**Background**

A herbal-products packer rolls by hand. Each paper cone is filled with ground herb, packed, closed and checked. Output is too low and weights vary. The packer needs an enclosed SCARA packaging cell that turns empty cones into finished rolls and separates good ones from rejects. We are a special-machine builder and expect to sell 40 cells a year.

**Goals**

- At least 500 finished rolls an hour.
- One hour of running between refills.
- 1 g of herb per roll, within 0.05 g. Loose herb weighs about 0.16 g/mL.
- Finished length 92 mm, set by the retail tube.
- The herb path can be opened for washing while herb remains in store.
- Each arm can carry 1 kg beyond its own tooling, for later jobs.

**Constraints**

- Cones: 109 mm long, 12.5 mm across the mouth, 5.5 mm across the tip, with a 26 mm filter. They arrive nested.
- Footprint with doors shut: at most 1.8 m by 2.1 m, over handles and operator equipment. Height: at most 2.25 m.
- Mass: at most 1,000 kg.
- Supply: 208 V three-phase, 40 A (14.4 kW); air at 6.2 bar; a water line.
- Arm feet take four M8 screws on a 120 mm square, to match the customer's spares.
- Our own service staff must be able to repair the arms from catalogue components and our drawings.
- Indoor room with fine plant dust. Surfaces that touch herb or paper must suit food contact.
- Guarding and stop functions to ISO 13849-1, performance level d.
- Build cost: at most US$120,000.
- Our sheet-cutting table takes 2.5 m by 1.25 m. Moulds and dies must repay themselves at 40 cells a year.

**Design reasoning**

**What 500 rolls an hour asks for**

500 an hour allows 7.2 s per roll. I plan a 6 s cycle, or 600 an hour. An hour then needs 600 cones and 600 g of herb. At 0.16 g/mL, 1 g of loose herb fills 6.2 mL, but a finished 92 mm roll has room for at most 4.5 mL above its filter. The herb goes in as two doses, with settling between them.

**Getting a cone round the cell**

1. **A dial carries the cones.** Loading, opening, two doses, compacting, twisting, crowning and unloading take eight of ten places, 36° apart on a 250 mm radius. Six station soles, each 196 mm wide, would make a straight line 1,176 mm long before loading and unloading, and its holders would need a return run. The dial brings them back with one drive.

2. **Two arms, each 225 + 175 mm.** One pick and place takes 5 s, so one arm doing both jobs needs 10 s: 360 an hour. The farthest cone stack and the exit chute are also 826 mm apart, beyond any single 400 mm arm. With two arms, the farthest target is 336 mm from its shoulder.

3. **The arms stand at different heights.** The feet are 953 and 1,228 mm above the floor. A cone hanging from the raised rear hand ends at 1,196 mm, 29 mm above the full stacks. The front hand works lower, but the two arms overlap in height, so the controllers' work zones must keep them apart.

4. **The holders rise to the tools.** Each acetal holder slides in the dial. Lifters raise it 44 mm for twisting and unloading; knockers raise it 14 mm for dosing. A passing mouth clears the funnel by 5 mm, yet enters it by 9 mm when raised. The unload lifter drops while the front arm lifts the roll: the roll's tip ends 1 mm below a raised holder's rim, but 43 mm above a lowered one. The exit chute stands 128 mm above the deck, 23 mm under the passing tip; at 148 mm it would leave only 3 mm.

5. **660 cones stand in six towers.** Each tower has ten stacks of eleven. One slide raises all 60 stacks by 26 mm once a layer is used. Silicone tongues hold back the second cone.

**Weighing and closing 1 g**

6. **Herb is weighed in a cup before it reaches the cone.** A cone in the dial can't stand free on a scale, and volume dosing alone would follow changes in density. A disc with 6 mm pockets, 4 mm deep, delivers 0.11 mL or about 0.02 g each. The dosers give 32 and 22 pockets, about 0.6 and 0.4 g. Cup, servo and screws put about 0.22 kg on a 300 g load cell. An electric servo tips the cup, so no air hose pulls on the scale. The scale sits on rubber mounts. The hopper rims are 1,615 mm above the floor. Tubes 200 mm longer would hold about 830 g instead of 450 g, but their rims, at 1,815 mm, would be too high for some operators. Each cell comes with a platform step with a handrail, kept away from the cell, for whoever still can't reach.

7. **Stops set the paper's shape.** The arm grippers close on their end stops, leaving vee seats of 11.8 mm for empty cones and 10.4 mm for filled ones. Air pressure can't crush the paper further. The crown punch ends its 50 mm stroke 92 mm above the cone's seat.

**Arms we can repair**

8. **We build the arms from catalogue drives.** A complete bought robot would tie repair to its supplier. Hollow 16 mm quills carry the gripper air inside.

9. **Axis loads, with 1 kg payload.** Estimated moving mass is about 10 kg, of which about 7.5 kg lies beyond the elbow.

| Axis | Need | Rated |
|---|---|---|
| Shoulder | 120° in 1 s is 8.4 rad/s²; × 10 kg × (0.4 m)² = 13 N m, plus under 10 from the elbow's motion | 34 N m |
| Elbow | under 10 N m, mostly reaction to the shoulder | 18 N m |
| Lift | 150 mm in 0.5 s: 2 kg × (9.8 + 2.4) = 24 N | 83 N |
| Roll | about 0.1 N m | 3.2 N m |
| Dial | dial and holders, 0.22 kg m² × 2.5 rad/s² = 0.6 N m | 34 N m |

Crossed-roller bearings in the reducers carry the overhang: at most 10 kg × 9.8 m/s² × 0.4 m = 39 N m at the shoulder and 13 N m at the elbow, still to be checked against the chosen units' moment ratings. With all 7.5 kg at the tip of the stretched arm, the static bending stress in the pocketed first arm is about 5 MPa, against a fatigue strength of about 95 MPa for 6061-T6.

10. **The dial uses the shoulder drive.** It is far stronger than needed, but one motor, flange and reducer set then serves three places per cell, which helps purchasing and spares.

**Frame, guard and cost**

11. **The deck is 12 mm steel in two halves.** One piece would be 1,448 by 1,575 mm, too wide for our table. Steel weighs about 210 kg; 20 mm aluminium would save about 90 kg. The mass limit doesn't require that, so the cheaper plate wins.

12. **The space below the deck is used.** A 250 mm deep cabinet, the air set and two bins fit there. Above it, eight polycarbonate doors give access from every side.

13. **Stops use two channels.** The stop button, door switches and bin sensors order a braked halt. After 0.5 s the arms' gate-driver supply, the 48 V drive supply and the air are cut. Shoulders and elbows have no brakes, so an arm can coast when power fails, just when magnetic locks would let go of the doors. Springs therefore hold the door locks shut. The safety controller powers their release only 10 s after the cut, and counts afresh when power returns.

**Making 40 cells a year**

- Base frame: sawn 80 × 40 × 6 S235 tube, drilled and welded.
- Risers and station pedestals: laser-cut S235 plate and sawn tube, welded.
- Cladding, bins, spouts and station covers: laser-cut 304, bent where needed. Exposed edges on large sheets are broken 0.3 mm by hand.
- Cabinet and operator box: folded steel sheet, with a flat 4 mm plate as the cabinet's front.
- Guard: sawn 6063 sections, routed polycarbonate, laser-cut acrylic roof.
- Arm base: sand-cast A356, then milled. It has 5 mm side walls, one core and 1.2° draft on the foot. A solid block would weigh about 14 kg before milling.
- Links and drive plates: milled 6061, with no dedicated tooling.
- Forearm cover: 3 mm ABS formed over a simple tool; 80 a year won't repay an injection mould.
- Cone towers: 6063 extrusion, since ten joined channels 340 mm deep are poor work for a mill.
- Holders, feed discs, nozzles and funnels: turned.
- Vee pads and stripper: laser-cut silicone.
- Drive board: four-layer FR4.
- Bought: motors, reducers, screw-spline shafts, belts, cylinders, grippers, load cells, slides, cameras, switches and cabinet devices; also the platform step, which the model leaves out.

**Cables, assembly and washing**

Each arm has different connectors for mains, air, Ethernet and stop circuit. A 32 mm conduit arches from the controller over the first arm to the forearm. Guard leads rise in ducts at three posts.

1. Weld and paint the frame; fit the feet, wired cabinet and air set.
2. Lower in the bin bay, then fit the deck.
3. Add the dial, cone supply and exit. The gate goes in through the bin window.
4. Build each station aside. Its 12 mm holes around M8 screws allow 2 mm each way. Set it to a gauge pin, bolt it, then ream and dowel it.
5. Fit risers and arms, then guard, doors, wiring, cladding and bins.

For washing, push the shutter through to close the hopper, remove four M5 screws and lift off the lid with the hopper. The feed disc lifts from its shaft.

**Check against the brief**

- Output: 600 an hour planned; to be tested.
- Refill interval: met. Cones last 66 minutes at 600 an hour; 450 g in the first hopper lasts 75.
- Dose within 0.05 g: to be tested, as are settling and compaction.
- Length 92 mm: set by the punch; to be tested on paper.
- Washing with herb in store: provided for; time and handling to be tested.
- 1 kg payload: the axes suffice by calculation; gripping needs suitable fingers and a test.
- Cone sizes: holders and vees match; feeding to be tested.
- Footprint: met, about 1.61 by 1.87 m, including the tablet's swing, against 1.8 by 2.1 m. Height: met, 2.04 m against 2.25 m.
- Mass: 907 kg by calculation, against 1,000 kg. Some bought parts' masses are estimates, so supplier weights and a weighing of the first cell must confirm it.
- Supply: met for electricity; the power supplies deliver about 2.5 kW continuously, against 14.4 kW. Running on 6.2 bar air is to be tested. The water line feeds the humidifier at the opening station.
- Arm foot: met, four M8 on a 120 mm square. The riser's two locating dowels must come out for a spare arm whose foot has no holes for them.
- Own repair: provided for, with catalogue drives and our own parts, but not yet met. The model shows the drive board only as a blank; its circuit drawing and parts list must be issued first.
- Dust and food contact: cabinet doors are sealed and contact materials chosen; both to be verified. The arm controllers still have open 4 to 8 mm vent holes; they need filters or closed housings, with the cooling worked out before release.
- Performance level d: missed while only the work zone keeps the arms inside the guard; to be validated once that is cured, with the longest unbraked run-down measured against the door locks' 10 s.
- Cost and tooling payback: not costed. A priced parts list, plus the labour of assembly and testing, must be set against US$120,000, and the casting pattern, extrusion die and cover tool against their savings over 40 cells a year, before release. The steel deck, shared drive and lack of injection moulds serve them.

Weak spots:

- Both arms can reach past the guard; only the controller's work zone prevents a strike. The present buffers act only 1.5° past the full ±132° of the shoulder and ±141° of the elbow. Closer fixed stops on each shoulder and elbow must keep the arms inside, and the exit chute must move inward, because the front forearm's tail can swing within 3 mm of the door there, which leaves a stop no room to give; the angles and the shift have to be worked out, and the stops will narrow the reach for later jobs.
- Dowelled soles belong to their own places and don't interchange.

The model that follows has neither the closer arm stops nor the moved chute yet. Both hold up its release.

design.py (build123d, millimetres) builds the pieces and their assembly, and ends with product, the parts list, where each made piece names the folder of its shop programs. Its other words: bodies: what moves as one, the first standing still; joins: how the copies of a body hold; joints: a tree, each at 0 in the pose drawn; stops: copies that meet at the end of a range; couples: gears, screws, belts and cables; followers: pushed along until they touch; cables: drawn only; order: each copy with the way it comes from, and how far; show: about six seconds of the product at work; yearly: how many are made in a year; spec: the ratings, loads, sizes and flows of such a product; drives: what moves each axis; tools: tool points with their payload; tolerances: datums, sizes and fits that matter, by piece. Part 1 of 6:

FILE: design.py
"""Enclosed pre-roll cell: two SCARA arms, an index dial and six stations behind a clear guard."""
import math
from collections import defaultdict
from contextlib import contextmanager
from functools import cache
from itertools import accumulate

from build123d import *


# ---------------------------------------------------------------- sizes: screws
PITCH = {3: 0.5, 4: 0.7, 5: 0.8, 6: 1, 8: 1.25, 10: 1.5, 16: 2}
CLEARANCE = {3: 3.4, 4: 4.5, 5: 5.5, 6: 6.6, 8: 9, 10: 11}
COUNTERBORE = {3: 6.5, 4: 8, 5: 10, 6: 11, 8: 15, 10: 18}
CAP_HEAD = {3: 5.5, 4: 7, 5: 8.5, 6: 10, 8: 13, 10: 16}  # ISO 4762
BUTTON_HEAD = {3: 5.7, 4: 7.6, 5: 9.5, 6: 10.5}  # ISO 7380
KEY = {3: 2.5, 4: 3, 5: 4, 6: 5, 8: 6, 10: 8}
STANDOFF_FLATS, NUT_M5 = {3: 5.5, 4: 7, 5: 8}, (8, 4.7)  # ISO 4032
FIT = 0.04  # a fit's clearance, off the shaft
LEAD_IN = 0.5
EDGE_BREAK = 0.3  # on cut edges that hands meet, where a sheet is too large to tumble
DOWEL_D, WASHER_M8, LUG_T, LUG_BARREL = 6, (8.4, 21, 4), 1.5, (10, 10)  # DIN 7349
DOWELS = {"Dowel": (DOWEL_D, 16), "Long dowel": (8, 65)}  # ISO 2338
AIR_HOSE, AIR_PORT, AIR_FITTING = 6, (5, 6), (10, 16)  # the hose, its M5 port and the push-in fitting
# Screws in the reducers, motors, pulleys, hands and vibrators go in with threadlocker, which also seals the elbow motor's holes.

# ---------------------------------------------------------------- sizes: arm (heights from its mounting face)
LINK_1, LINK_2, STROKE = 225, 175, 150
SHOULDER_RANGE, ELBOW_RANGE, ROLL_RANGE = 132, 141, 360
# name: place of the shoulder axis, heading of the base, shoulder and elbow angles as it stands
ARMS = {"front": ((150, -620, 953), 180, 8, -99), "rear": ((482, -374, 1228), 90, 124, -111)}
ELBOW_ROOM = {"front": {"rear shoulder": -124, "front shoulder": -88, "front roll": 90}, "rear": {"rear shoulder": -64}}

BASE_R, BASE_BACK, BASE_NOSE, BASE_WAIST, BASE_TOP, BASE_WALL = 52, -145, 42, 147, 188, 5
FOOT_FRONT, FOOT_W, FOOT_T, FOOT_BOLTS, FOOT_BOLTS_X, DRAFT = 46, 140, 8, 120, -40, 1.2
FOOT_DOWELS, CAST_FILLET = [(6, -60), (6, 60)], 2
FOOT_SLOT = 7  # the second dowel stands in a slot that points at the first, so that any arm goes on any riser
LEDGE, LEDGE_T, DECK_LID_T = 150, 12, 12  # seat of the shoulder drive
MOTOR_WAY, MOTOR_WAY_R = 63, 8.5  # square way for a 60 mm servo flange
HATCH_W, HATCH_Z, HATCH_RIM, REAR_PLATE_T = 76, (20, 165), 10, 2
RISER_WAY, LID_WAY, RISER_WAY_X = 36, 32, -118  # cables from the base up to the controller
STOP_BOLT_R, ELBOW_STOP_X, BUFFER = 84, 111, (18, 16)  # the buffers meet the base and the forearm 1.5 degrees past each range

# Strain-wave units, size 20 and size 17: flange, bolt circle, nose, output hub, flexspline, output bolt circle
SHOULDER_GEAR, ELBOW_GEAR = (93, 82, 72, 60, 50, 40), (79, 71, 62, 50, 42, 34)
GEAR_H, GEAR_FLANGE_T, GEAR_ROOM, GEAR_SPIGOT, GEAR_RATIO = 34, 12, 21, 20, 80
WAVE_Z, ADAPTER_T, SEAL_CORD = (4, 20), 8, 1.5
SHOULDER_SEAL, ELBOW_SEAL, MOTOR_SEAL = 56, 54, 54
# Servo motors: flange side, pilot, bolt circle, shaft
SERVO_60, SERVO_40, MOTOR_SHAFT, MOTOR_FLANGE_T, SHAFT_FLAT = (60, 50, 70, 14), (40, 30, 46, 8), 24, 8, 0.5

ARM_Z = (192, 229)
ARM_W, ARM_ROOT_R, ARM_ELBOW_R, ARM_POCKET_DEPTH, ARM_RIB = 82, 48, 43, 29, 5
ARM_POCKETS_X = [(52, 75), (120, 178)]

FORE_Z, FORE_FLOOR, FORE_WALL = (236, 273), 246, 4
FORE_PLAN = [(LINK_2, 0, 48), (45, -85, 150), (-58, 27, 14), (-58, -27, 14), (45, 85, 150)]  # arcs: x, y, radius
ELBOW_SEAT = ARM_Z[1] + GEAR_H
ELBOW_BOSS_D, ELBOW_BOSS_TOP, BOSS_WEB = 88, ELBOW_SEAT + ADAPTER_T, 30
COVER_TOP, COVER_WALL, COVER_STEP, COVER_ROUND, COVER_GAP = 412, 3, 2, 8, 0.5
COVER_CROWN = [(LINK_2, 0, 38), (45, -85, 140), (-40, 24, 14), (-40, -24, 14), (45, 85, 140)]
COVER_CREASE = [(232, 308), (200, 335), (148, 358), (66, 386), (-38, 402), (-80, 404)]
COVER_SHOULDER = [(0, 8), (1.5, 3.5), (6, -1)]  # the round under the crease: inward, down
TURRET_Z = 330
TURRET_FOOT = [(140, 28.5, 16), (-30, 22.5, 16), (-30, -22.5, 16), (140, -28.5, 16)]
TURRET_TOP = [(101, 26, 13), (-26, 21, 13), (-26, -21, 13), (101, -26, 13)]
NOSE_FOOT, NOSE_TOP, NOSE_Z, NOSE_ROOT, QUILL_WAY = 33, 28, (320, 387), 100, 38  # the nose round the quill: radii, heights, where it starts
PILLARS = [(-25, -22), (-25, 22), (92, -27), (92, 27)]
PLATE_Z, PLATE_POSTS = (296, 304), [(x, y) for x in (60, 135) for y in (-34, 34)]
PLATE_DOWELS = [(110, -35), (110, 35)]  # hold the screw nut in line with the spline nut
PLATE_PLAN = [(LINK_2, 0, 36), (135, 33, 10), (60, 33, 10), (-26, 24, 8), (-26, -24, 8), (60, -33, 10), (135, -33, 10)]
LIFT_MOTOR_X, ROLL_MOTOR_X, BELT_TAKE_UP, MOTOR_CLAMP_T = 60, 105, 3, 4
BELT_PITCH, BELT_W, BELT_T, PULLEY_W = 5, 9, 1.7, 12  # HTD 5M
LIFT_TEETH, ROLL_TEETH, LEAD = (24, 32), (16, 40), 16
LIFT_BELT_Z, ROLL_BELT_Z, PULLEY_RECESS, PULLEY_PCD = 279, 260, 2, 27
QUILL_D, QUILL_BORE, QUILL_Z, GROOVE_R = 16, 11, (161, 512), 1.2
NUT_RING_D, NUT_FLANGE_D, NUT_FLANGE_T, NUT_PCD, NUT_SLEEVE_D = 48, 64, 6, 56, 36
SPLINE_BOTTOM, SCREW_NUT_TOP = 206, 336
STOP_COLLAR_D, TOP_COLLAR_D, COLLAR_H, SLIT = 30, 36, 10, 1.5
CAP_D, CAP_SCREW_R, CAP_SCREW_SEAT = 84, 37.5, 9
VALVE_BLOCK_X, VALVE_BLOCK, HOSE_D, HOSE_X = 76, (48, 44, 55), 14, 9
CONDUIT_D, CONDUIT_THREAD, CONDUIT_TOP, FITTING_H = 32, 40, 590, 32

POST_PLAN = [(-72, -8), (-72, 8), (-118, BASE_R), (BASE_BACK, BASE_R), (BASE_BACK, -BASE_R), (-118, -BASE_R)]
POST_SCREWS = [(-84, 0), (-129, 38), (-129, -38)]
BOX_FLOOR, BOX_FRONT, BOX_W, BOX_TOP, BOX_SLOPE, BOX_SHEET, BOX_SKIRT = (239, 251), 50, 100, 414, 75, 1.5, 241
BOX_SPACERS, BOX_FLOOR_SCREWS_X, LAMP_X, LAMP_THREAD = [(40, 272), (40, 392)], (-20, -108), -45, 16
BOARD, BOARD_X, BOARD_HOLES, BOARD_RISE, CPU_RISE = (128, 88, 1.6), -33, (118, 78), 10, 45
# The board's plugs, from its middle: a motor and an encoder for each axis, the brake, the stop circuit, the supply, the processor and the braking resistor
MOTOR_PLUGS, ENCODER_PLUGS = [(27 * (k - 1.5), 36) for k in range(4)], [(12 * k - 19, -38) for k in range(4)]
BRAKE_PLUG, STOP_PLUG, SUPPLY_PLUG, PROCESSOR_PLUG, RESISTOR_PLUG = (43, -39), (31, -39), (-54, -20), (2, -24), (39, -33)
RESISTOR, RESISTOR_Z, RESISTOR_SCREWS = (60, 20, 8), 290, 44  # on the inside of the hood's front
SUPPLY, SUPPLY_AT = (86, 43, 129), (-14, 92)
INLETS, INLET_THREAD, SOCKET_THREAD, ARM_EARTH = [(22, 50), (22, 88), (22, 121), (22, 150)], 20, 16, (24, 27)  # mains, air, Ethernet and stop circuit

# Hand, from the end of the shaft that carries it
CLAMP, CLAMP_SCREW_Y, GRIPPER_SCREW_X = (46, 38, 22), 13, 16
GRIPPER, JAW_X, JAW_BOTTOM, JAW_STROKE = (52, 26, 60), (8, 24), -72, 8
FINGER_W, FINGER_T, FINGER_FOOT, FINGER_TIP, PAD_T, PAD_H, FINGER_SCREW_X = 12, 4, 6, -96, 1.5, 16, 19
# The jaws of the arms and of the holding gripper close on the gripper's own end stop; their soft vees then leave a seat a little under the paper's size
CRADLE_X, CRADLE_SCREW_X, VEE_ANGLE, VEE_Z, CONE_SEAT, ROLL_SEAT = 17, 11.5, 120, FINGER_TIP + FINGER_W / 2, 11.8, 10.4

# ---------------------------------------------------------------- sizes: base
CELL_X, CELL_Y, CELL_H = 1448, 1575, 2032
DECK, DECK_T, DECK_SEAM = 787, 12, 230  # the deck is in two halves that fit the laser's table
CLAD_INSET, CLAD_T, CLAD_Z = 10, 1.5, (72, 772)
FRAME_X, FRAME_Y = CELL_X - 2 * (CLAD_INSET + CLAD_T), CELL_Y - 2 * (CLAD_INSET + CLAD_T)
TUBE_W, TUBE_H, TUBE_WALL, TUBE_R = 80, 40, 6, 6
FRAME_Z = (72, DECK - DECK_T)
TOP_CROSS_Y, LOW_CROSS_Y = (-260, DECK_SEAM), (-450, 300)
FOOT_BLOCK_H, REAR_FOOT_Y, PAD_D = 25, 590, 50
CLAD_SCREW_Z = (FRAME_Z[0] + TUBE_H / 2, sum(FRAME_Z) / 2, FRAME_Z[1] - TUBE_H / 2)
CLAD_SCREW_X, CLAD_SCREW_Y, CLAD_EDGE = 230, (-705, -310, 85, 485), 20
BIN_WINDOW, BIN_SHELF_Z, BIN, BINS_X, TRIM_DROP = (320, 333), 233, (140, 290, 265), (-80, 70), 80
CABINET_Y, CABINET_Z, CABINET_DEPTH, CABINET_T, FRONT_T = (-733, 512), (112, 722), 250, 2, 4
FRONT_Y, FRONT_Z = (-745, 522), (112, 730)
CABINET_DOOR, CABINET_DOOR_Z, CABINET_JAMBS, PAN_DEPTH, PAN_T = (590, 580), 418, (-718, 497), 22, 1.5
CABINET_HINGE_RISE, VENT, VENT_HOLE = 186, 122, 92
CABINET_HOLES, CABINET_HOLE_Z, CABINET_HOLE_D = (-600, -330, 60, 300, -465, 420), 682, 50
GASKET_W, GASKET_T, GASKET_GAP, MULLION_STRIP = 8, 3, 2, 51  # each door shuts on foam, which it squeezes by a third
DISCONNECT_AT, LEVER_SWING, LEVER_CAM = (25, 545), 50, 60
RAIL_Z, RAIL_LENGTH, BACKPLATE, BACKPLATE_RISE = (300, DISCONNECT_AT[1]), 1000, (1160, 500, 4), 10

# ---------------------------------------------------------------- sizes: guard
BAR, BAR_WALL, BAR_R, POST_W, POST_WALL = 40, 5, 2, 80, 5
PANE_T, DOOR_GAP, DOOR_SWING = 6, 3, 110
GUARD_TOP = CELL_H - PANE_T
OPENING_Z = (DECK + BAR, GUARD_TOP - BAR)
FRONT_MULLION, REAR_MULLION = 272, 340  # x of their door-side faces
HINGE_Z, HINGE_H, HINGE_PIN, HANDLE_Z, HANDLE_PITCH, HANDLE_D, HANDLE_OUT, HANDLE_EDGE = (1012, 1843), 64, (1.5, -9), 1390, 112, 12, 50, 32
BRACKET, BRACKET_T, BRACKET_HOLE = 30, 4, 20
SWITCH_Z, SWITCH_D, SWITCH_FROM_SPLIT = 1954, 44, 84
LOCK_TONGUE, LOCK_WAY = (10, 44), (16, 46)  # diameter and inner end; the way is wider, as the tongue swings in with its door
OPERATOR_Z, OPERATOR_DEPTH, OPERATOR_DOOR_X = (1198, 1608), 122, (308, 662)
PANEL, PANEL_AT, BUTTONS_Z, STOP_X, BUTTONS_X, BUTTON_THREAD = (244, 171), (500, 1463), 1328, 408, (472, 526, 576), 22
LATCH_X, LATCH_RISE, LATCH_NECK, LATCH_SWING = 640, 128, 14, 90
LATCH_CAM, CAM_T, KEEPER_AT = 16.5, 2.5, (12, 16)
ROOF_INSET, BEAM_Y, LIGHTS_X, LIGHT_LENGTH = 6, 110, (-255, 440), 350
ROOF_PLATE_X, ROOF_PLATE_Y, ROOF_PLATE_T = (-237, 210), (-564, -90), 6
WIREWAY, WIREWAY_WALL, WIREWAY_Y, PROBE_AT = (1240, 120, 35), 5, -10, (200, 190)
CAMERAS = [(-610, 480, -35), (-425, -668, 70), (165, -668, 120), (600, 445, 215)]  # x, y, where it looks
DUCT, DUCT_WALL, DUCT_Z = (40, 60), 2, (850, 1980)
TABLET, TABLET_AT, TABLET_TILT, BALL_ARM_Z, TABLET_DROOP = (250, 185, 16), (682, -925, 1212), 14, 1135, 60
SHELF_X, SHELF_OUT, SHELF_SHEET, READER_AT = (470, 650), 100, 3, (585, -844)

# ---------------------------------------------------------------- sizes: deck (heights from the deck; a station's +x points away from its holder)
DIAL_AT, DIAL_D, DIAL_Z, HOLDER_R, HOLDERS, FIRST_HOLDER = (-20, -90), 540, (88, 98), 250, 10, 18
INDEX_BLOCK, HOLDER_D, HOLDER_Z, HOLDER_BORE, HOLDER_MOUTH, HOLDER_TAPER = 130, 20, (26, 108), 10, 16, 12
PLUG_D, PLUG_MOUTH, PLUG_SEAT, PLUG_DRAIN = 14, 11, 6.1, 3  # the cone stands on its tip in the holder's plug
CONE, CONE_Z = (5.5, 12.5, 109), 34  # tip, mouth, length: a 109 mm cone
PRE_ROLL_LENGTH = 92
LOAD, OPEN, DOSE, COMPACT, TWIST, CROWN, UNLOAD = 342, 18, (90, 126), 162, 198, 234, 270  # spokes of the stations
CROWN_SKEW = 21
RISER, RISER_WALL, RISER_R, PLATE_T, RISER_TOP_X, RISER_TOP_W, RISER_FOOT, RISER_X, GUSSET = (150, 100), 6, 9, 12, (-190, 75), 180, (260, 230), -60, 55
PEDESTAL_W, PEDESTAL_T, SLOPE_T, SOLE, SOLE_T, SOLE_SCREWS, SOLE_HOLE = 140, 6, 1.2, (235, 196), 10, (195, 170), (-32, -25)
SOLE_SLACK_D, SOLE_DOWELS = 12, [(-70, 85), (70, -85)]  # a station is set on a gauge pin in its holder, within 2 mm each way, and then dowelled
# Pedestals: face, top, back at the top, knee height, back at the knee, middle of the sole
TALL, MIDDLE, LOW = (75, 498, 195, 58, 280, 182), (75, 403, 195, 135, 250, 182), (165, 323, 280, 30, 345, 257)
HEAD_ANGLE, HEAD_ANGLE_H = 125, 175
SLIDE, SLIDE_END_T, SLIDE_STROKE, TOOL_ARM_T, TOOL_D = (40, 80, 150), 12, 50, 10, 16
TOOL_ARM_Z, ARM_DROP, OPENER_LENGTH, PUNCH_LENGTH, NOZZLE_LENGTH = 228, 100, 68, 52, 37
TWIST_HAND_Z, SPINDLE, TWIST_SLIDE_X, TWIST_SLIDE_Z = 315, (44, 44, 70), (40, 75), (285, 690)
LIFTER_STROKE, KNOCKER_STROKE, LIFTER_GAP, HOLDER_TRAVEL = 50, 20, 6, 46
HOLD_Z, SENSOR_Z = 160, 125  # the twist station's holding gripper, just over the passing cones, and the cone sensor
HOPPER_X, HOPPER_D, HOPPER_WALL, HOPPER_Z, HERB_TOP = 310, 130, 3, (593, 828), 818
DOSE_SOLE_X, DOSE_COLUMN_X, DOSE_TABLE, DOSE_TABLE_X = 255, 235, 298, (150, 420)
FEEDER_X, FEEDER_W, FEEDER_Z, LID_T, SEAT_D, SEAT_H = (150, 440), 190, (520, 555), 10, 164, 48
DISC_X, DISC_D, DISC_T, POCKET_R, POCKET_D, POCKETS, THROAT_D = 245, 160, 4, 65, 6, 48, 70
LID_SLOT, LID_SLOT_X = (60, 40), 302  # lays the herb on the turning disc
SHUTTER_W, SHUTTER_T, SHUTTER_TAB, SHUTTER_PLAY, DRAG_PAD, DRAG_PAD_Y = 76, 1.5, 12, 0.2, (12, 3), 60
DOSE_POCKETS = (32, 22)  # at the first and the second doser: 0.6 and 0.4 g
DROP_X, CUP, CUP_Z = DISC_X - POCKET_R, (36, 36, 40), 487
FUNNEL_D, FUNNEL_Z, FUNNEL_BELL, FUNNEL_THROAT, FUNNEL_NECK, FUNNEL_SEAT = 60, (148, 210), 19, 11, 24, 172
SPOUT, SPOUT_T, SPOUT_END, SPOUT_SLOPE = (36, 12, 300), 1.2, (18, 216), 52
SCALE_BLOCK, SCALE_BLOCK_X, SCALE_MOUNT = (120, 50, 40), 272, (15, 15)
UPRIGHT_X, UPRIGHT_W, STEPPER, TIPPER = (385, 410), 120, (57, 56, 47.14, 38.1), (36, 44, 36)  # NEMA 23
CHUTE_AT, CHUTE_D, CHUTE_WALL, CHUTE_TOP, CHUTE_FLANGE_T = (-50, -553), 100, 2, 128, 3
GATE_AT, GATE, GATE_T, GATE_HUB, GATE_SLOPE, GATE_SPACER = (-115, CHUTE_AT[1], -45), (160, 110, 16), 1, 20, 40, (35, 40)
COLUMN_D, COLUMN_H, INSPECT_AT, LOAD_COLUMN_X, LOAD_ARM_T, COLUMN_CLOCK = 60, 300, (30, -470), 90, 4, [(20, 0)]
TOWERS_AT, TOWERS, TOWER_PITCH, TOWER, TOWER_SCREWS_X, TOWER_BLOCK = (548, -141), 6, 30, (176, 18, 340), (-82, 82), (188, 210, 12)
CHANNELS, CHANNEL_PITCH, CHANNEL_D, BLADE_WAY, BLADE = 10, 15, 13.5, 9, (142, 8, 316)  # each tower holds a row of stacks
STRIPPER, STRIPPER_T, STRIPPER_SLOT, LIP_T, LIP_GAP = (180, 184), 3, 22, 1, 11.5
NEST, STACK, STACK_FLOOR, STACK_STROKE, STACK_YOKE_T, STACK_SLIDE_Y = 26, 11, 11, 280, 10, (112, 152)  # cones nest tip on tip
VALVE_COVER_AT, VALVE_COVER, MANIFOLD_X, VALVE_HOLES_X = (-360, 670), (460, 140, 100), -55, (112, 150, 188)
DECK_HOLE = 30

# ---------------------------------------------------------------- features
CUT = Mode.SUBTRACT
UP, DOWN = (0, 0, 1), (0, 0, -1)
CENTRE = [(0, 0)]


def ring(pcd, count, start=0):
    """Points on a bolt circle."""
    return [(pcd / 2 * math.cos(a), pcd / 2 * math.sin(a)) for a in (math.radians(start + 360 * k / count) for k in range(count))]


def corners(w, h, x=0, y=0):
    return [(x + i * w / 2, y + j * h / 2) for i in (-1, 1) for j in (-1, 1)]


def span(size, middle=0):
    return middle - size / 2, middle + size / 2


def section_plane(axis, level):
    """Sketch plane across an axis. Its coordinates are x, y across Z; y, z across X; x, z across Y."""
    return {"Z": Plane.XY.offset(level), "X": Plane.YZ.offset(level), "Y": Plane.XZ.offset(-level)}[axis]


def prism(face, between, axis="Z", mode=Mode.ADD):
    """Extrudes an outline between two levels of an axis."""
    way = {"X": (1, 0, 0), "Y": (0, 1, 0), "Z": UP}[axis]
    extrude(section_plane(axis, min(between)) * face, amount=max(between) - min(between), dir=way, mode=mode)


def block(x, y, z, r=0, axis="Z", mode=Mode.ADD):
    """A box between two values on each axis; r rounds the edges that run along the axis."""
    u, v, w = {"Z": (x, y, z), "X": (y, z, x), "Y": (x, z, y)}[axis]
    prism(outline([(u[0], v[0]), (u[1], v[0]), (u[1], v[1]), (u[0], v[1])], r), w, axis, mode)


def boss(d, between, at=CENTRE, axis="Z", mode=Mode.ADD):
    with BuildSketch() as circles:
        with Locations(*at):
            Circle(d / 2)
    prism(circles.sketch, between, axis, mode)


def bore(d, between, at=CENTRE, axis="Z"):
    boss(d, between, at, axis, CUT)


def slots(length, width, between, at, turn=0, axis="Z"):
    with BuildSketch() as shapes:
        with Locations(*at):
            SlotOverall(length, width, rotation=turn)
    prism(shapes.sketch, between, axis, CUT)


def hexagon(flats, between):
    with BuildSketch() as section:
        RegularPolygon(flats / 2, 6, major_radius=False)
    prism(section.sketch, between)


def turned(profile, at=(0, 0), mode=Mode.ADD):
    """Revolves a profile of (radius, z[, fillet]) about an upright axis."""
    revolve(Pos(*at) * (Plane.XZ * outline(profile)), Axis((*at, 0), UP), mode=mode)


def lead_in(d, z, way, at=(0, 0)):
    """Chamfers the mouth of a bore; way is 1 where it opens upward."""
    turned([(0, z), (d / 2 + LEAD_IN, z), (d / 2, z - way * LEAD_IN), (0, z - way * LEAD_IN)], at, CUT)


def break_edges(part, across):
    """Chamfers the outline and the windows of a flat piece, on both faces."""
    chamfer(part.faces().filter_by(across).edges(), EDGE_BREAK)


def outline(points, r=0):
    """A face through corners (u, v) or (u, v, radius)."""
    spots = [Vector(*p[:2]) for p in points]
    stops, edges = [], []
    for k, here in enumerate(spots):
        radius = points[k][2] if len(points[k]) > 2 else r
        back, on = (spots[k - 1] - here).normalized(), (spots[(k + 1) % len(spots)] - here).normalized()
        half = math.radians(back.get_angle(on)) / 2
        reach = radius / math.tan(half)
        stops.append((here + back * reach, here + on * reach))
        if radius:
            crown = here + (back + on).normalized() * (radius / math.sin(half) - radius)
            edges.append(Edge.make_three_point_arc(stops[k][0], crown, stops[k][1]))
    edges += [Edge.make_line(stops[k - 1][1], stops[k][0]) for k in range(len(stops)) if (stops[k - 1][1] - stops[k][0]).length > 1e-6]
    return Face(Wire(edges))


def loop(arcs, inset=0):
    """A face bounded by arcs (x, y, radius), taken anticlockwise, and the tangents between them."""
    def tangent(a, b):
        return math.atan2(b[1] - a[1], b[0] - a[0]) - math.acos((a[2] - b[2]) / math.dist(a[:2], b[:2]))

    def on(arc, angle):
        return Vector(arc[0] + (arc[2] - inset) * math.cos(angle), arc[1] + (arc[2] - inset) * math.sin(angle))

    edges = []
    for k, arc in enumerate(arcs):
        after = arcs[(k + 1) % len(arcs)]
        start, end = tangent(arcs[k - 1], arc), tangent(arc, after)
        edges.append(Edge.make_three_point_arc(on(arc, start), on(arc, start + (end - start) % math.tau / 2), on(arc, end)))
        edges.append(Edge.make_line(on(arc, end), on(after, end)))
    return Face(Wire(edges))


def strip(points, t, r):
    """Section of a bent sheet: one face runs through the points, the metal lies to its left; r is the inner radius."""
    spots = [Vector(*p) for p in points]
    ways = [(b - a).normalized() for a, b in zip(spots, spots[1:])]
    near, far = [], []
    for k, here in enumerate(spots):
        before, after = ways[max(k - 1, 0)], ways[min(k, len(ways) - 1)]
        shift = Vector(-before.Y - after.Y, before.X + after.X) * (t / (1 + before.dot(after)))
        turn = before.cross(after).Z
        radii = (0, 0) if abs(turn) < 1e-9 else (r + t, r) if turn > 0 else (r, r + t)
        near.append((here.X, here.Y, radii[0]))
        far.append((here.X + shift.X, here.Y + shift.Y, radii[1]))
    return outline(near + far[::-1])


def pan(w, h, depth, t, closed=False):
    """A sheet on z = 0 with its four edges folded up; closed: they meet corner to corner, for a weld."""
    for axis, across, along in (("Y", w, h), ("X", h, w)):
        prism(strip([(-across / 2, depth), (-across / 2, 0), (across / 2, 0), (across / 2, depth)], t, t), span(along - 4 * t), axis)
        for side in (-1, 1) if closed else ():
            wall, length = sorted((side * across / 2, side * (across / 2 - t))), span(along - 2 * t - 0.4)
            block(*((wall, length) if axis == "Y" else (length, wall)), (3 * t, depth))


def box_tube(w, h, wall, length, r):
    """A hollow section along z from 0."""
    block(span(w), span(h), (0, length), r)
    block(span(w - 2 * wall), span(h - 2 * wall), (0, length), max(r - wall, 0), mode=CUT)


def screw_holes(part, name):
    """Drills the piece for the screws that the layout passes through it, taps it for those that end in it, and reams it for its dowels."""
    solid, box, drills, done = part.part, part.part.bounding_box(), [], set()
    for copy in PLACES[name]:
        for place, d, length, sunk, tapped in SCREWED[name]:
            seat = Plane(copy.inverse() * place)
            if any(not low - length <= v <= high + length for low, v, high in zip(box.min, seat.origin, box.max)):
                continue
            hits = solid.find_intersection_points(Axis(seat.origin, -seat.z_dir))
            depths = sorted({round((seat.origin - point).dot(seat.z_dir), 3) for point, _ in hits})
            walls = [(a, b) for a, b in zip(depths[::2], depths[1::2]) if a < length - 0.01 and b > 0.01]
            key = walls and tuple(round(v, 1) + 0 for v in (*seat.origin - seat.z_dir * walls[0][0], *seat.z_dir))
            if not walls or key in done:
                continue
            done.add(key)
            start, end, pitch = max(walls[0][0], 0), walls[-1][1], PITCH[d]
            if tapped is None:
                steps = [(d, walls[0][0] - 1, end + 1)]
            elif not tapped:
                steps = [(CLEARANCE[d], start - 1, end + 1)] + [(COUNTERBORE[d], -sunk, 0)] * bool(sunk)
            elif end < length + 4 * pitch + d / 3 + 1:
                steps = [(d, walls[0][0] - 1 - sunk, end + 1)]
            else:
                end = length + 2 * pitch
                steps = [(d, walls[0][0] - 1, end), (d - pitch, end, end + 2 * pitch)]
            if tapped:
                THREADS[name].append(thread(d, pitch, seat.origin - seat.z_dir * walls[0][0], seat.origin - seat.z_dir * end))
            drills += [Solid.make_cylinder(size / 2, b - a, seat.offset(-b)) for size, a, b in steps]
    if drills:
        add(drills, mode=CUT)


def thread(d, pitch, start, end, male=False):
    return {"male": male, "d": d, "pitch": pitch, "from": listed(start), "to": listed(end)}


def listed(vector):
    return [round(v, 4) + 0 for v in vector]


# ---------------------------------------------------------------- parts list and layout
PIECES, PLACES, BODIES, SCREWED, THREADS = {}, defaultdict(list), defaultdict(list), defaultdict(list), defaultdict(list)
JOINS, JOINTS, STOPS, COUPLES, FOLLOWERS, DRIVES, TOOLS, CABLES, ORDER = [], [], [], [], [], [], [], [], [[]]
BODIES["frame"] = []
WORLD = Location()


def piece(entry):
    def listed_as(make):
        PIECES[make.__name__[5:].replace("_", " ").capitalize()] = {"folder": make.__name__[5:], **entry} if "bought" not in entry else entry
        return cache(make)
    return listed_as


def made(material, finish, **more):
    return piece({"material": material, "finish": finish, **more})


def bought(what, finish, grams, **more):
    return piece({"bought": what, "finish": finish, "grams": grams, **more})


def spot(place, point):
    return listed((place * Pos(*point)).position)


def heading(place, way):
    return listed(((place * Pos(*way)).position - place.position).normalized())


def facing(point, way):
    """A place whose +Z points that way."""
    return Plane(origin=point, z_dir=way).location


def on_level(place, points, z, way=UP):
    return [place * facing((x, y, z), way) for x, y in points]


def copy_of(name, place, body):
    PLACES[name].append(place)
    BODIES[body].append(f"{name}-{len(PLACES[name])}")
    return BODIES[body][-1]


def put(name, places, body="frame", way=UP, travel=60, **words):
    """Adds copies of a piece as the next step of assembly; each comes from its own direction 'way'."""
    steps, copies = defaultdict(list), []
    for place in places if isinstance(places, list) else [places]:
        copies.append(copy_of(name, place, body))
        steps[tuple(heading(place, way))].append(copies[-1])
    ORDER[-1] += [{"put": some, **(words or {"from": list(side), "travel": travel})} for side, some in steps.items()]
    return copies if isinstance(places, list) else copies[0]


def put_unit(parts, way=UP, travel=60):
    """Adds the parts (name, place, body) of one bought unit in one step."""
    copies = [copy_of(*part) for part in parts]
    ORDER[-1].append({"put": copies, "from": heading(parts[0][1], way), "travel": travel})
    return copies


@contextmanager
def built_aside(name, place=WORLD, way=UP, travel=100, **words):
    ORDER.append([])
    yield
    steps = ORDER.pop()
    ORDER[-1] += [{"group": name, "steps": steps}, {"put": [f"@{name}"], **(words or {"from": heading(place, way), "travel": travel})}]


def screw(kind, d, length, places, through, into, body="frame", sunk=0, travel=0, **words):
    """Adds screws, and notes the pieces that they pass and the one that they end in."""
    name = f"{kind} screw M{d}x{length}"
    PIECES[name] = {"bought": {"Cap": "ISO4762", "Button": "ISO7380", "Set": "ISO4026"}[kind] + f" M{d}x{length}", "finish": "stainless steel"}
    note_holes(d, length, places, through, into, sunk)
    return put(name, places, body, travel=travel or length + sunk + 2, **words)


def standoff(d, length, places, through, into, body="frame", grade=""):
    name, stud = f"Standoff M{d}x{length}", 2 * d
    PIECES[name] = {"bought": f"hexagon standoff M{d} x {length}, male and female{grade}", "finish": "zinc steel", "material": "steel"}
    note_holes(d, stud, places, through, into)
    return put(name, places, body, travel=stud + 2)


def dowels(name, places, through, body="frame", travel=0):
    """Adds dowels, each with its upper end on a place, and notes the pieces that are reamed for them."""
    d, length = DOWELS[name]
    for holder in through.split(", "):
        SCREWED[holder] += [(place, d, length, 0, None) for place in places]
    return put(name, [place * Pos(0, 0, -length) for place in places], body, travel=travel or length + 4)


def earth_stud(place, wall, through, body="frame", **words):
    """A screw, ring lug and nut of their own for an earth lead; returns the place of the lug's barrel, pointing on."""
    seat = place * Pos(0, 0, -wall) * FLIP
    screw("Button", 5, 12, [place], through, "", body)
    put("Earth lug", seat, body, travel=14, **words)
    put("Nut", seat * Pos(0, 0, LUG_T), body, travel=14, **words)
    return seat * Pos(LUG_BARREL[0], 0, LUG_BARREL[1])


def note_holes(d, length, places, through, into, sunk=0):
    for names, tapped in ((through, False), (into, True)):
        for name in filter(None, names.split(", ")):
            SCREWED[name] += [(place, d, length, sunk, tapped) for place in places]


def panel_mount(name, nut, place, wall, body="frame"):
    """A threaded fitting through a wall, with its lock nut behind."""
    fitting = put(name, place, body, travel=45)
    put(nut, place * Pos(0, 0, -wall) * Rot(180, 0, 0), body, travel=35)
    return fitting


def join(how, first, *others):
    JOINS.extend([first, other, how] for other in others)


def joint(name, kind, on, place, axis=UP, limits=None, **words):
    """A joint that moves the body of the same name."""
    JOINTS.append({"name": name, "type": kind, "on": on, "moves": name, "at": listed(place.position), "axis": heading(place, axis), **({"range": limits} if limits else {}), **words})


def stops(name, *ends):
    STOPS.extend({"joint": name, "at": at, "between": [first, second]} for at, first, second in ends)


def drive(name, by, rated, peak, speed, **words):
    DRIVES.append({"joint": name, "by": by[:2], "rated": rated, "peak": peak, "speed": speed, **words})


def along(place, *points, body="frame"):
    """Points (x, y, z, direction) of a cable, given in a place's coordinates."""
    return [[body, spot(place, p[:3]), heading(place, p[3])] for p in points]


def laid(d, points, body="frame"):
    """A cable's points along straight runs, with a bend of 3.5 diameters at each corner."""
    spots = [Vector(*p) for p in points]
    legs = [b - a for a, b in zip(spots, spots[1:])]
    marks = [(spots[0], legs[0])]
    for corner, before, after in zip(spots[1:], legs, legs[1:]):
        reach = min(3.5 * d * math.tan(math.radians(before.get_angle(after)) / 2) + 1, 0.48 * before.length, 0.48 * after.length)
        marks += [(corner - before.normalized() * reach, before), (corner + after.normalized() * reach, after)]
    return [[body, listed(point), listed(way.normalized())] for point, way in [*marks, (spots[-1], legs[-1])]]


def cable(d, *runs, finish="black rubber"):
    CABLES.append({"d": d, "finish": finish, "through": [point for run in runs for point in run]})


EAST, WEST, NORTH, SOUTH = (1, 0, 0), (-1, 0, 0), (0, 1, 0), (0, -1, 0)
FLIP = Rot(180, 0, 0)
ALU, STEEL, SHEET, INOX, ACETAL = "aluminium 6061-T6", "mild steel S235", "steel DC01", "stainless steel 304", "acetal (POM)"
WHITE, BRIGHT, BRUSHED, BLACK = "#f1f2f4 paint", "aluminium", "stainless steel", "black plastic"
FRAME_GREY, CABINET_GREY = "#dcdee2 paint", "#9da3a5 paint"
POWER, DATA, HOSE, EARTH = "black rubber", "#1d2a24 rubber", "#20304a plastic", "#8fb52a plastic"


# ---------------------------------------------------------------- standard parts
@cache
def make_screw(kind, d, length):
    with BuildPart() as p:
        turned([(0, -length), (d * 0.39, -length), (d / 2, d * 0.11 - length), (d / 2, 0), (0, 0)])
        if kind == "Cap":
            r = CAP_HEAD[d] / 2
            turned([(0, 0), (r, 0), (r, d * 0.9), (r * 0.9, d), (0, d)])
        elif kind == "Button":
            r = BUTTON_HEAD[d] / 2
            turned([(0, 0), (r, 0), (r, d * 0.08), (r * 0.9, d * 0.22), (r * 0.45, d * 0.55), (0, d * 0.55)])
        top, key = {"Cap": (d, KEY[d]), "Button": (d * 0.55, d * 0.6), "Set": (0, d / 2)}[kind]
        with BuildSketch(Plane.XY.offset(top)):
            RegularPolygon(key / 2, 6, major_radius=False)
        extrude(amount=-d * (0.35 if kind == "Button" else 0.5), mode=CUT)
    return p.part


@cache
def make_standoff(d, length):
    name = f"Standoff M{d}x{length}"
    with BuildPart() as p:
        hexagon(STANDOFF_FLATS[d], (0, length))
        boss(d, (-2 * d, 0))
        depth = min(3 * d, length - 1)
        bore(d, (length - depth, length))
    THREADS[name] += [thread(d, PITCH[d], (0, 0, 0), (0, 0, -2 * d), True), thread(d, PITCH[d], (0, 0, length), (0, 0, length - depth))]
    return p.part


@piece({"bought": "ISO4032 M5", "finish": "stainless steel"})
def make_nut():
    with BuildPart() as p:
        hexagon(NUT_M5[0], (0, NUT_M5[1]))
        bore(5, (0, NUT_M5[1]))
    return p.part


@bought("heavy washer DIN 7349 for M8, 8.4 x 21 x 4", BRUSHED, 9, material="stainless steel")
def make_washer():
    inside, outside, t = WASHER_M8
    with BuildPart() as p:
        boss(outside, (0, t))
        bore(inside, (0, t))
    return p.part


def dowel_pin(name):
    d, length = DOWELS[name]
    with BuildPart() as p:
        boss(d, (0, length))
    return p.part


@piece({"bought": "ISO2338 6x16"})
def make_dowel():
    return dowel_pin("Dowel")


@piece({"bought": "ISO2338 8x65"})
def make_long_dowel():
    return dowel_pin("Long dowel")


@bought("earth ring lug M5, angled, with a toothed lock washer", "zinc steel", 2, material="copper")
def make_earth_lug():
    x, height = LUG_BARREL
    with BuildPart() as p:
        prism(loop([(0, 0, 5), (x, 0, 2.5)]), (0, LUG_T))
        boss(5, (0, height), [(x, 0)])
        bore(5.3, (0, LUG_T))
    return p.part


@bought("push-in fitting M5 with its sealing ring, round, inside hexagon, for 6 mm hose", "chrome", 5, material="brass")
def make_air_fitting():
    d, height = AIR_FITTING
    with BuildPart() as p:
        turned([(0, 0), (d / 2, 0), (d / 2, height - 3), (d / 2 - 1, height - 3), (d / 2 - 1, height - 1), (d / 2, height - 1), (d / 2, height), (0, height)])
        threaded_neck("Air fitting", AIR_PORT[0], 4, PITCH[AIR_PORT[0]])
        bore(3, (-4, height))
        bore(AIR_HOSE, (4, height))
    return p.part


def air_port(name, z):
    """Tapped downward from z for a push-in fitting."""
    d, depth = AIR_PORT
    bore(d, (z - depth, z))
    THREADS[name].append(thread(d, PITCH[d], (0, 0, z), (0, 0, z - depth)))


def o_ring(inside):
    with BuildPart() as p:
        Torus((inside + SEAL_CORD) / 2, SEAL_CORD / 2)
    return p.part


def lock_nut(name, d, pitch=1.5):
    with BuildPart() as p:
        hexagon(d + 6, (0, 5))
        bore(d, (0, 5))
    THREADS[name].append(thread(d, pitch, (0, 0, 0), (0, 0, 5)))
    return p.part


def threaded_neck(name, d, length, pitch=1.5):
    boss(d, (-length, 0))
    THREADS[name].append(thread(d, pitch, (0, 0, 0), (0, 0, -length), True))


# ---------------------------------------------------------------- servo motors and reducers (flange face on z = 0)
def flatted_shaft(d, between, mode=Mode.ADD):
    """A round with one flat toward +x."""
    with BuildSketch() as section:
        Circle(d / 2)
        with Locations((d - SHAFT_FLAT, 0)):
            Rectangle(d, d, mode=CUT)
    prism(section.sketch, between, mode=mode)


def servo_case(name, size, length, nose=3):
    side, pilot, _, shaft = size
    cap, corner = 0.28 * length, 0.24 * side
    with BuildPart() as p:
        block(span(side), span(side), (-MOTOR_FLANGE_T, 0), side / 9)
        with BuildSketch(Plane.XY.offset(-MOTOR_FLANGE_T)) as stack:
            Rectangle(side, side)
            with GridLocations(side, side, 2, 2):
                Circle(corner * 1.22, mode=CUT)
        extrude(amount=cap + MOTOR_FLANGE_T - length)
        boss(0.72 * side, (-length, cap - length))  # encoder
        block((-side / 2, 0), span(14), (4 - length, cap - length))  # socket for power and encoder
        boss(pilot - FIT, (0, nose))
        bore(shaft + FIT, (-12, nose))
        bore(0.5 * side + 0.6, (cap - length + 3.8, -11.8))
        screw_holes(p, name)
    return p.part


def servo_rotor(name, size, length, nose=3, reach=MOTOR_SHAFT):
    side, _, _, shaft = size
    with BuildPart() as p:
        boss(0.5 * side, (0.28 * length - length + 4, -12))
        boss(shaft, (-12, nose + 1))
        flatted_shaft(shaft, (nose + 1, reach))
        screw_holes(p, name)
    return p.part


def gear_housing(name, size):
    """Circular spline with the outer ring of the crossed-roller bearing."""
    flange, _, nose, hub, cup, _ = (v / 2 for v in size)
    with BuildPart() as p:
        turned([(cup, 0), (flange - LEAD_IN, 0), (flange - FIT / 2, LEAD_IN), (flange - FIT / 2, GEAR_FLANGE_T), (nose, GEAR_FLANGE_T), (nose, GEAR_H - 2),
                (hub + FIT, GEAR_H - 2), (hub + FIT, 29), (hub + 2.1, 29), (hub + 2.1, 25), (hub + FIT, 25), (hub + FIT, GEAR_ROOM - 0.2), (cup, GEAR_ROOM - 0.2)])
        screw_holes(p, name)
    return p.part


def gear_output(name, size):
    """Flexspline with the output flange."""
    *_, hub, cup, _ = (v / 2 for v in size)
    spigot = (GEAR_SPIGOT - FIT) / 2
    with BuildPart() as p:
        turned([(cup - 1.7, 3), (cup - 0.2, 3), (cup - 0.2, GEAR_ROOM), (hub, GEAR_ROOM), (hub, 25.05), (hub + 2, 25.05), (hub + 2, 28.95), (hub, 28.95), (hub, GEAR_H),
                (spigot, GEAR_H), (spigot, GEAR_H + 3.5), (spigot - LEAD_IN, GEAR_H + 4), (0, GEAR_H + 4), (0, GEAR_ROOM + 6), (6, GEAR_ROOM + 6), (6, GEAR_ROOM), (cup - 1.7, GEAR_ROOM)])
        screw_holes(p, name)
    return p.part


def wave_generator(name, size, shaft):
    r = size[4] / 2 - 1.8
    with BuildPart() as p:
        turned([(0, WAVE_Z[0]), (r, WAVE_Z[0]), (r, WAVE_Z[1] - 1), (r - 1, WAVE_Z[1]), (0, WAVE_Z[1])])
        flatted_shaft(shaft + FIT, (WAVE_Z[0], MOTOR_SHAFT - ADAPTER_T), CUT)
        screw_holes(p, name)
    return p.part


MOTOR_200 = "servo motor 200 W, 48 V, 0.64 N m, 60 mm flange, battery-less multi-turn absolute encoder"
MOTOR_100 = "servo motor 100 W, 48 V, 0.32 N m, 40 mm flange, battery-less multi-turn absolute encoder"
MOTOR_BRAKE = "servo motor 100 W, 48 V, 0.32 N m, 40 mm flange, 24 V holding brake, battery-less multi-turn absolute encoder"
MOTOR_GEARED = "servo motor 100 W, 48 V, 0.32 N m, with 5:1 planetary gearbox, battery-less multi-turn absolute encoder"
GEAR_20 = "strain wave reducer size 20, 80:1, with crossed-roller output bearing"
GEAR_17 = "strain wave reducer size 17, 80:1, with crossed-roller output bearing"
LENGTH_200, LENGTH_100, LENGTH_BRAKE, LENGTH_GEARED, GEARED_NOSE = 95, 76, 96, 72, 29


@bought(MOTOR_200, "#26282b paint", 750)
def make_shoulder_motor():
    return servo_case("Shoulder motor", SERVO_60, LENGTH_200)


@bought(MOTOR_200, "steel", 200)
def make_shoulder_rotor():
    return servo_rotor("Shoulder rotor", SERVO_60, LENGTH_200)


@bought(MOTOR_100, "#26282b paint", 370)
def make_elbow_motor():
    return servo_case("Elbow motor", SERVO_40, LENGTH_100)


@bought(MOTOR_100, "steel", 90)
def make_elbow_rotor():
    return servo_rotor("Elbow rotor", SERVO_40, LENGTH_100)


@bought(MOTOR_BRAKE, "#26282b paint", 540)
def make_lift_motor():
    return servo_case("Lift motor", SERVO_40, LENGTH_BRAKE)


@bought(MOTOR_BRAKE, "steel", 110)
def make_lift_rotor():
    return servo_rotor("Lift rotor", SERVO_40, LENGTH_BRAKE)


@bought(MOTOR_GEARED, "#26282b paint", 560)
def make_roll_motor():
    return servo_case("Roll motor", SERVO_40, LENGTH_GEARED, GEARED_NOSE)


@bought(MOTOR_GEARED, "steel", 120)
def make_roll_rotor():
    return servo_rotor("Roll rotor", SERVO_40, LENGTH_GEARED, GEARED_NOSE, PLATE_Z[1] - ROLL_BELT_Z)


@bought(GEAR_20, "steel", 560)
def make_shoulder_reducer():
    return gear_housing("Shoulder reducer", SHOULDER_GEAR)


@bought(GEAR_20, "steel", 310)
def make_shoulder_flexspline():
    return gear_output("Shoulder flexspline", SHOULDER_GEAR)


@bought(GEAR_20, "steel", 110)
def make_shoulder_wave_generator():
    return wave_generator("Shoulder wave generator", SHOULDER_GEAR, SERVO_60[3])


@bought(GEAR_17, "steel", 400)
def make_elbow_reducer():
    return gear_housing("Elbow reducer", ELBOW_GEAR)


@bought(GEAR_17, "steel", 210)
def make_elbow_flexspline():
    return gear_output("Elbow flexspline", ELBOW_GEAR)


@bought(GEAR_17, "steel", 70)
def make_elbow_wave_generator():
    return wave_generator("Elbow wave generator", ELBOW_GEAR, SERVO_40[3])


@piece({"bought": f"ORING {SHOULDER_SEAL}x{SEAL_CORD}"})
def make_shoulder_seal():
    return o_ring(SHOULDER_SEAL)


@piece({"bought": f"ORING {ELBOW_SEAL}x{SEAL_CORD}"})
def make_elbow_seal():
    return o_ring(ELBOW_SEAL)


@piece({"bought": f"ORING {MOTOR_SEAL}x{SEAL_CORD}"})
def make_motor_seal():
    return o_ring(MOTOR_SEAL)


SEAL_GROOVE = (2.2, 1.15)  # width and depth for a 1.5 cord


def seal_groove(inside, between):
    mean = inside + SEAL_CORD
    turned([(r, z) for r, z in zip(span(SEAL_GROOVE[0], mean / 2) + span(SEAL_GROOVE[0], mean / 2)[::-1], (between[0],) * 2 + (between[1],) * 2)], mode=CUT)


@made(ALU, BRIGHT)
def make_motor_flange():
    """Centres the 200 W motor under its reducer."""
    outer, inner = (SHOULDER_GEAR[0] - FIT) / 2, SERVO_60[1] / 2
    with BuildPart() as p:
        turned([(inner + LEAD_IN, 0), (outer - LEAD_IN, 0), (outer, LEAD_IN), (outer, ADAPTER_T), (inner, ADAPTER_T), (inner, LEAD_IN)])
        seal_groove(SHOULDER_SEAL, (ADAPTER_T - SEAL_GROOVE[1], ADAPTER_T))
        seal_groove(MOTOR_SEAL, (0, SEAL_GROOVE[1]))
        screw_holes(p, "Motor flange")
    return p.part

def servo_joint(name, seat, housing, output_body, angle=0):
    """The 200 W motor, its flange and the size 20 reducer on a seat; returns motor and rotor."""
    rotor, gear = f"{name} rotor", seat * Pos(0, 0, ADAPTER_T)
    with built_aside(f"{name} motor", travel=150):
        put("Motor flange", seat)
        put("Motor seal", seat * Pos(0, 0, SEAL_GROOVE[1] / 2), way=DOWN)
        motor = put_unit([("Shoulder motor", seat, "frame"), ("Shoulder rotor", seat, rotor)], DOWN)
        screw("Cap", 5, 14, on_level(seat, ring(SERVO_60[2], 4, 45), -MOTOR_FLANGE_T, DOWN), "Shoulder motor", "Motor flange")
        wave = put("Shoulder wave generator", gear, rotor)
        screw("Cap", 5, 12, on_level(gear, CENTRE, WAVE_Z[1]), "Shoulder wave generator", "Shoulder rotor", rotor)
        put("Shoulder seal", gear * Pos(0, 0, -SEAL_GROOVE[1] / 2))
    _, output = put_unit([("Shoulder reducer", gear, "frame"), ("Shoulder flexspline", gear * Rot(0, 0, angle), output_body)])
    screw("Cap", 5, 30, on_level(gear, ring(SHOULDER_GEAR[1], 8, 22.5), GEAR_FLANGE_T), "Shoulder reducer, Motor flange", housing)
    joint(rotor, "hinge", "frame", seat)
    COUPLES.append({"follows": rotor, "drive": output_body, "ratio": -GEAR_RATIO, "between": [wave, output], "unit": True})
    return motor


# ---------------------------------------------------------------- arm: base and controller
def base_plan(nose, z, inset=0):
    """The base's outline at a height: a half ellipse in front, straight sides behind."""
    r, back = BASE_R - inset, BASE_BACK + 2 * inset
    with BuildSketch(Plane.XY.offset(z)) as plan:
        with BuildLine():
            for y in (-r, r):
                Bezier((0, y), (nose - inset, y), (nose - inset, 0), weights=(1, math.sqrt(0.5), 1))
            Polyline((0, r), (back, r), (back, -r), (0, -r))
        make_face()
    return plan.sketch


def base_body():
    """The casting's outside."""
    with BuildPart() as p:
        loft([base_plan(BASE_NOSE, 0), base_plan(BASE_R, BASE_WAIST), base_plan(BASE_R, BASE_TOP)], ruled=True)
        add(base_foot())
        low = p.edges().filter_by_position(Axis.Z, FOOT_T - 0.1, FOOT_T + 2).filter_by_position(Axis.X, BASE_BACK + 1, BASE_NOSE)
        fillet([edge for edge in low if abs(edge.center().Y) < BASE_R + 0.1 and edge.bounding_box().max.X < BASE_NOSE + 1], CAST_FILLET)
    return p.part


def base_room():
    """What the core leaves hollow."""
    under_ledge = LEDGE - LEDGE_T
    with BuildPart() as p:
        loft([base_plan(BASE_NOSE, 0, BASE_WALL), base_plan(BASE_R - 1, under_ledge, BASE_WALL)], ruled=True)
        block((BASE_BACK + HATCH_RIM, -BASE_R), span(2 * (BASE_R - BASE_WALL)), (under_ledge - 10, BASE_TOP - DECK_LID_T))
        fillet(p.edges().filter_by_position(Axis.Z, 1, BASE_TOP), CAST_FILLET)
        block((BASE_BACK, BASE_BACK + 2 * HATCH_RIM), span(HATCH_W), HATCH_Z, 8, "X")
    return p.part


def base_foot(stock=0):
    """Its front and top have draft from the parting, y = 0; stock: left under it and behind it."""
    half, back, fall = FOOT_W / 2, BASE_BACK - stock, math.tan(math.radians(DRAFT))
    with BuildPart() as p:
        prism(outline([(back, -half, 0), (FOOT_FRONT - half * fall, -half, 18), (FOOT_FRONT, 0, 0), (FOOT_FRONT - half * fall, half, 18), (back, half, 0)]), (-stock, 2 * FOOT_T))
        rim, crest = FOOT_T - (half - BASE_R) * fall, FOOT_T + BASE_R * fall
        prism(outline([(-half, -stock), (half, -stock), (half, rim), (0, crest), (-half, rim)]), (back, FOOT_FRONT), "X", Mode.INTERSECT)
    return p.part


@made("aluminium A356", WHITE)
def make_arm_base():
    with BuildPart() as p:
        add(base_body())
        add(base_room(), mode=CUT)
        bore(SHOULDER_GEAR[0], (LEDGE, BASE_TOP))
        lead_in(SHOULDER_GEAR[0], BASE_TOP, 1)
        block(span(MOTOR_WAY), span(MOTOR_WAY), (LEDGE - LEDGE_T - 1, LEDGE), MOTOR_WAY_R, mode=CUT)
        bore(LID_WAY, (BASE_TOP - DECK_LID_T - 1, BASE_TOP), [(RISER_WAY_X, 0)])
        bore(DOWEL_D, (0, FOOT_T), FOOT_DOWELS[:1])
        slots(FOOT_SLOT, DOWEL_D, (0, FOOT_T), FOOT_DOWELS[1:], 90)
        screw_holes(p, "Arm base")
    return p.part


@made(SHEET, WHITE)
def make_rear_plate():
    with BuildPart() as p:
        block((-REAR_PLATE_T, 0), span(2 * BASE_R), (FOOT_T + 2, BASE_TOP - 6), 4, "X")
        bore(INLET_THREAD + 0.5, (-REAR_PLATE_T, 0), INLETS[:2], "X")
        bore(SOCKET_THREAD + 0.5, (-REAR_PLATE_T, 0), INLETS[2:], "X")
        screw_holes(p, "Rear plate")
    return p.part


@bought("enclosed power supply, 100 to 240 V in, fused, 48 V 500 W out, 1000 W for 5 s, and 24 V 2 A out", "zinc steel", 650)
def make_arm_supply():
    w, d, h = SUPPLY
    with BuildPart() as p:
        block((0, w), span(d), span(h))
        block((w - 18, w), span(d - 6), (h / 2 - 14, h / 2), mode=CUT)  # terminal well
        slots(60, 4, (d / 2 - 1, d / 2), [(w / 2, z) for z in range(-45, 46, 15)], axis="Y")
        screw_holes(p, "Arm supply")
    return p.part


def panel_plug(name):
    with BuildPart() as p:
        turned([(0, 0), (13, 0), (13, 4), (11, 4), (11, 8), (12.5, 8), (12.5, 20), (10, 22), (8, 36), (0, 36)])
        threaded_neck(name, INLET_THREAD, 12)
    return p.part


@bought("circular mains connector M20, 250 V 16 A, keyed, with its plug and cord grip", BLACK, 45)
def make_inlet():
    return panel_plug("Inlet")


@bought("bulkhead air coupling M20 for a 6 mm hose, with its plug", BLACK, 40)
def make_air_inlet():
    return panel_plug("Air inlet")


@bought("lock nut M20 x 1.5", "zinc steel", 7)
def make_inlet_nut():
    return lock_nut("Inlet nut", INLET_THREAD)


def signal_socket(name):
    with BuildPart() as p:
        turned([(0, 0), (10, 0), (10, 3), (6, 3), (6, 6), (7.5, 6), (7.5, 18), (6.5, 20), (5, 36), (0, 36)])
        threaded_neck(name, SOCKET_THREAD, 12)
    return p.part


@bought("panel socket for Ethernet, X-coded, thread M16, with its plug and cord grip", "#1d5c38 plastic", 30)
def make_data_inlet():
    return signal_socket("Data inlet")


@bought("panel socket for the stop circuit, A-coded, 5 poles, thread M16, with its plug and cord grip", "#e8c412 plastic", 30)
def make_stop_inlet():
    return signal_socket("Stop inlet")


@bought("lock nut M16 x 1.5", "zinc steel", 5)
def make_socket_nut():
    return lock_nut("Socket nut", SOCKET_THREAD)


@made(ALU, WHITE)
def make_controller_post():
    """Carries the controller over the first arm; its wedge leaves the arm its whole swing."""
    with BuildPart() as p:
        prism(outline(POST_PLAN, 5), (BASE_TOP, BOX_FLOOR[0]))
        bore(RISER_WAY, (BASE_TOP, BOX_FLOOR[0]), [(RISER_WAY_X, 0)])
        screw_holes(p, "Controller post")
    return p.part


BOX_INSIDE = BOX_W - 2 * BOX_SHEET
BOX_SIDE = [(BOX_FRONT, BOX_SKIRT), (BOX_FRONT, BOX_TOP), (BASE_BACK + BOX_SLOPE, BOX_TOP), (BASE_BACK, BOX_TOP - BOX_SLOPE), (BASE_BACK, BOX_SKIRT)]


@made(ALU, WHITE)
def make_controller_floor():
    with BuildPart() as p:
        block((BASE_BACK + BOX_SHEET, BOX_FRONT - BOX_SHEET), span(BOX_INSIDE), BOX_FLOOR, 2)
        bore(RISER_WAY, BOX_FLOOR, [(RISER_WAY_X, 0)])
        screw_holes(p, "Controller floor")
    return p.part


@made(SHEET, WHITE)
def make_controller_hood():
    slope = Plane((BASE_BACK + BOX_SLOPE / 2, 0, BOX_TOP - BOX_SLOPE / 2), NORTH, (-1, 0, 1))
    with BuildPart() as p:
        prism(strip(BOX_SIDE, BOX_SHEET, BOX_SHEET), span(BOX_INSIDE), "Y")
        bore(CONDUIT_THREAD + 0.5, (BOX_TOP - BOX_SHEET, BOX_TOP))
        bore(LAMP_THREAD + 0.5, (BOX_TOP - BOX_SHEET, BOX_TOP), [(LAMP_X, 0)])
        bore(4, (BOX_FRONT - BOX_SHEET, BOX_FRONT), [(y, BOX_TOP - z) for y in range(-36, 37, 12) for z in (18, 28)], "X")
        with BuildSketch(slope):
            with GridLocations(14, 14, 5, 5):
                Circle(4)
        extrude(amount=-BOX_SHEET, mode=CUT)
        screw_holes(p, "Controller hood")
    return p.part


@made(SHEET, WHITE)
def make_controller_side():
    with BuildPart() as p:
        prism(outline(BOX_SIDE, 2 * BOX_SHEET), span(BOX_SHEET), "Y")
        bore(6, span(BOX_SHEET), [(x, BOX_TOP - z) for x in range(-66, 34, 11) for z in (14, 25)], "Y")
        screw_holes(p, "Controller side")
    return p.part


@bought("hexagon spacer M4 x 97, female both ends", "zinc steel", 30)
def make_side_spacer():
    with BuildPart() as p:
        hexagon(STANDOFF_FLATS[4], span(BOX_INSIDE))
        screw_holes(p, "Side spacer")
    return p.part


@made("FR4", "green")
def make_drive_board():
    """Four three-phase bridges, the brake switch, the braking chopper and the stop input."""
    with BuildPart() as p:
        block(span(BOARD[0]), span(BOARD[1]), (0, BOARD[2]))
        bore(3.2, (0, BOARD[2]), corners(*BOARD_HOLES))
    return p.part


@bought("braking resistor 6.8 ohm, 50 W on a metal wall, 500 W for 1 s, flat aluminium housing", BRIGHT, 30)
def make_braking_resistor():
    """Takes the 24 J of a stop from full speed."""
    w, h, t = RESISTOR
    with BuildPart() as p:
        block((-t, 0), span(w), span(h), 2, "X")
        screw_holes(p, "Braking resistor")
    return p.part


@bought("motion controller module, 24 V 8 W, Ethernet, 18 inputs and 24 outputs", "#1d5c38 plastic", 190)
def make_processor_module():
    with BuildPart() as p:
        block(span(BOARD[0]), span(BOARD[1]), (0, BOARD[2]), 3)
        bore(3.2, (0, BOARD[2]), corners(*BOARD_HOLES))
        block((-22, 22), (-36, 0), (BOARD[2], 16))
        for x in range(-18, 19, 6):
            block(span(3, x), (-36, 0), (5, 16), mode=CUT)  # heat sink
        block((-62, -42), (-28, -12), (BOARD[2], 15))  # Ethernet
        block((-62, -52), (0, 30), (BOARD[2], 12))  # inputs and outputs
    return p.part


@bought("conduit fitting M40 for 32 mm corrugated conduit, swivelling", BLACK, 45)
def make_conduit_fitting():
    with BuildPart() as p:
        hexagon(CONDUIT_THREAD + 6, (0, 10))
        turned([(0, 10), (19, 10), (19, 14), (22, 14), (22, FITTING_H - 3), (19, FITTING_H), (0, FITTING_H)])
        threaded_neck("Conduit fitting", CONDUIT_THREAD, 10)
        bore(CONDUIT_D + 1, (-10, FITTING_H))
    return p.part


@bought("lock nut M40 x 1.5", BLACK, 6)
def make_conduit_nut():
    return lock_nut("Conduit nut", CONDUIT_THREAD)


@bought("dome lamp 24 V 1 W, amber: motors on", "#f08a3c plastic", 20)
def make_arm_lamp():
    with BuildPart() as p:
        turned([(0, 0), (14, 0), (14, 26, 13.5), (0, 26)])
        threaded_neck("Arm lamp", LAMP_THREAD, 14, 1)
    return p.part


@bought("lock nut M16 x 1", "zinc steel", 5)
def make_lamp_nut():
    return lock_nut("Lamp nut", LAMP_THREAD, 1)
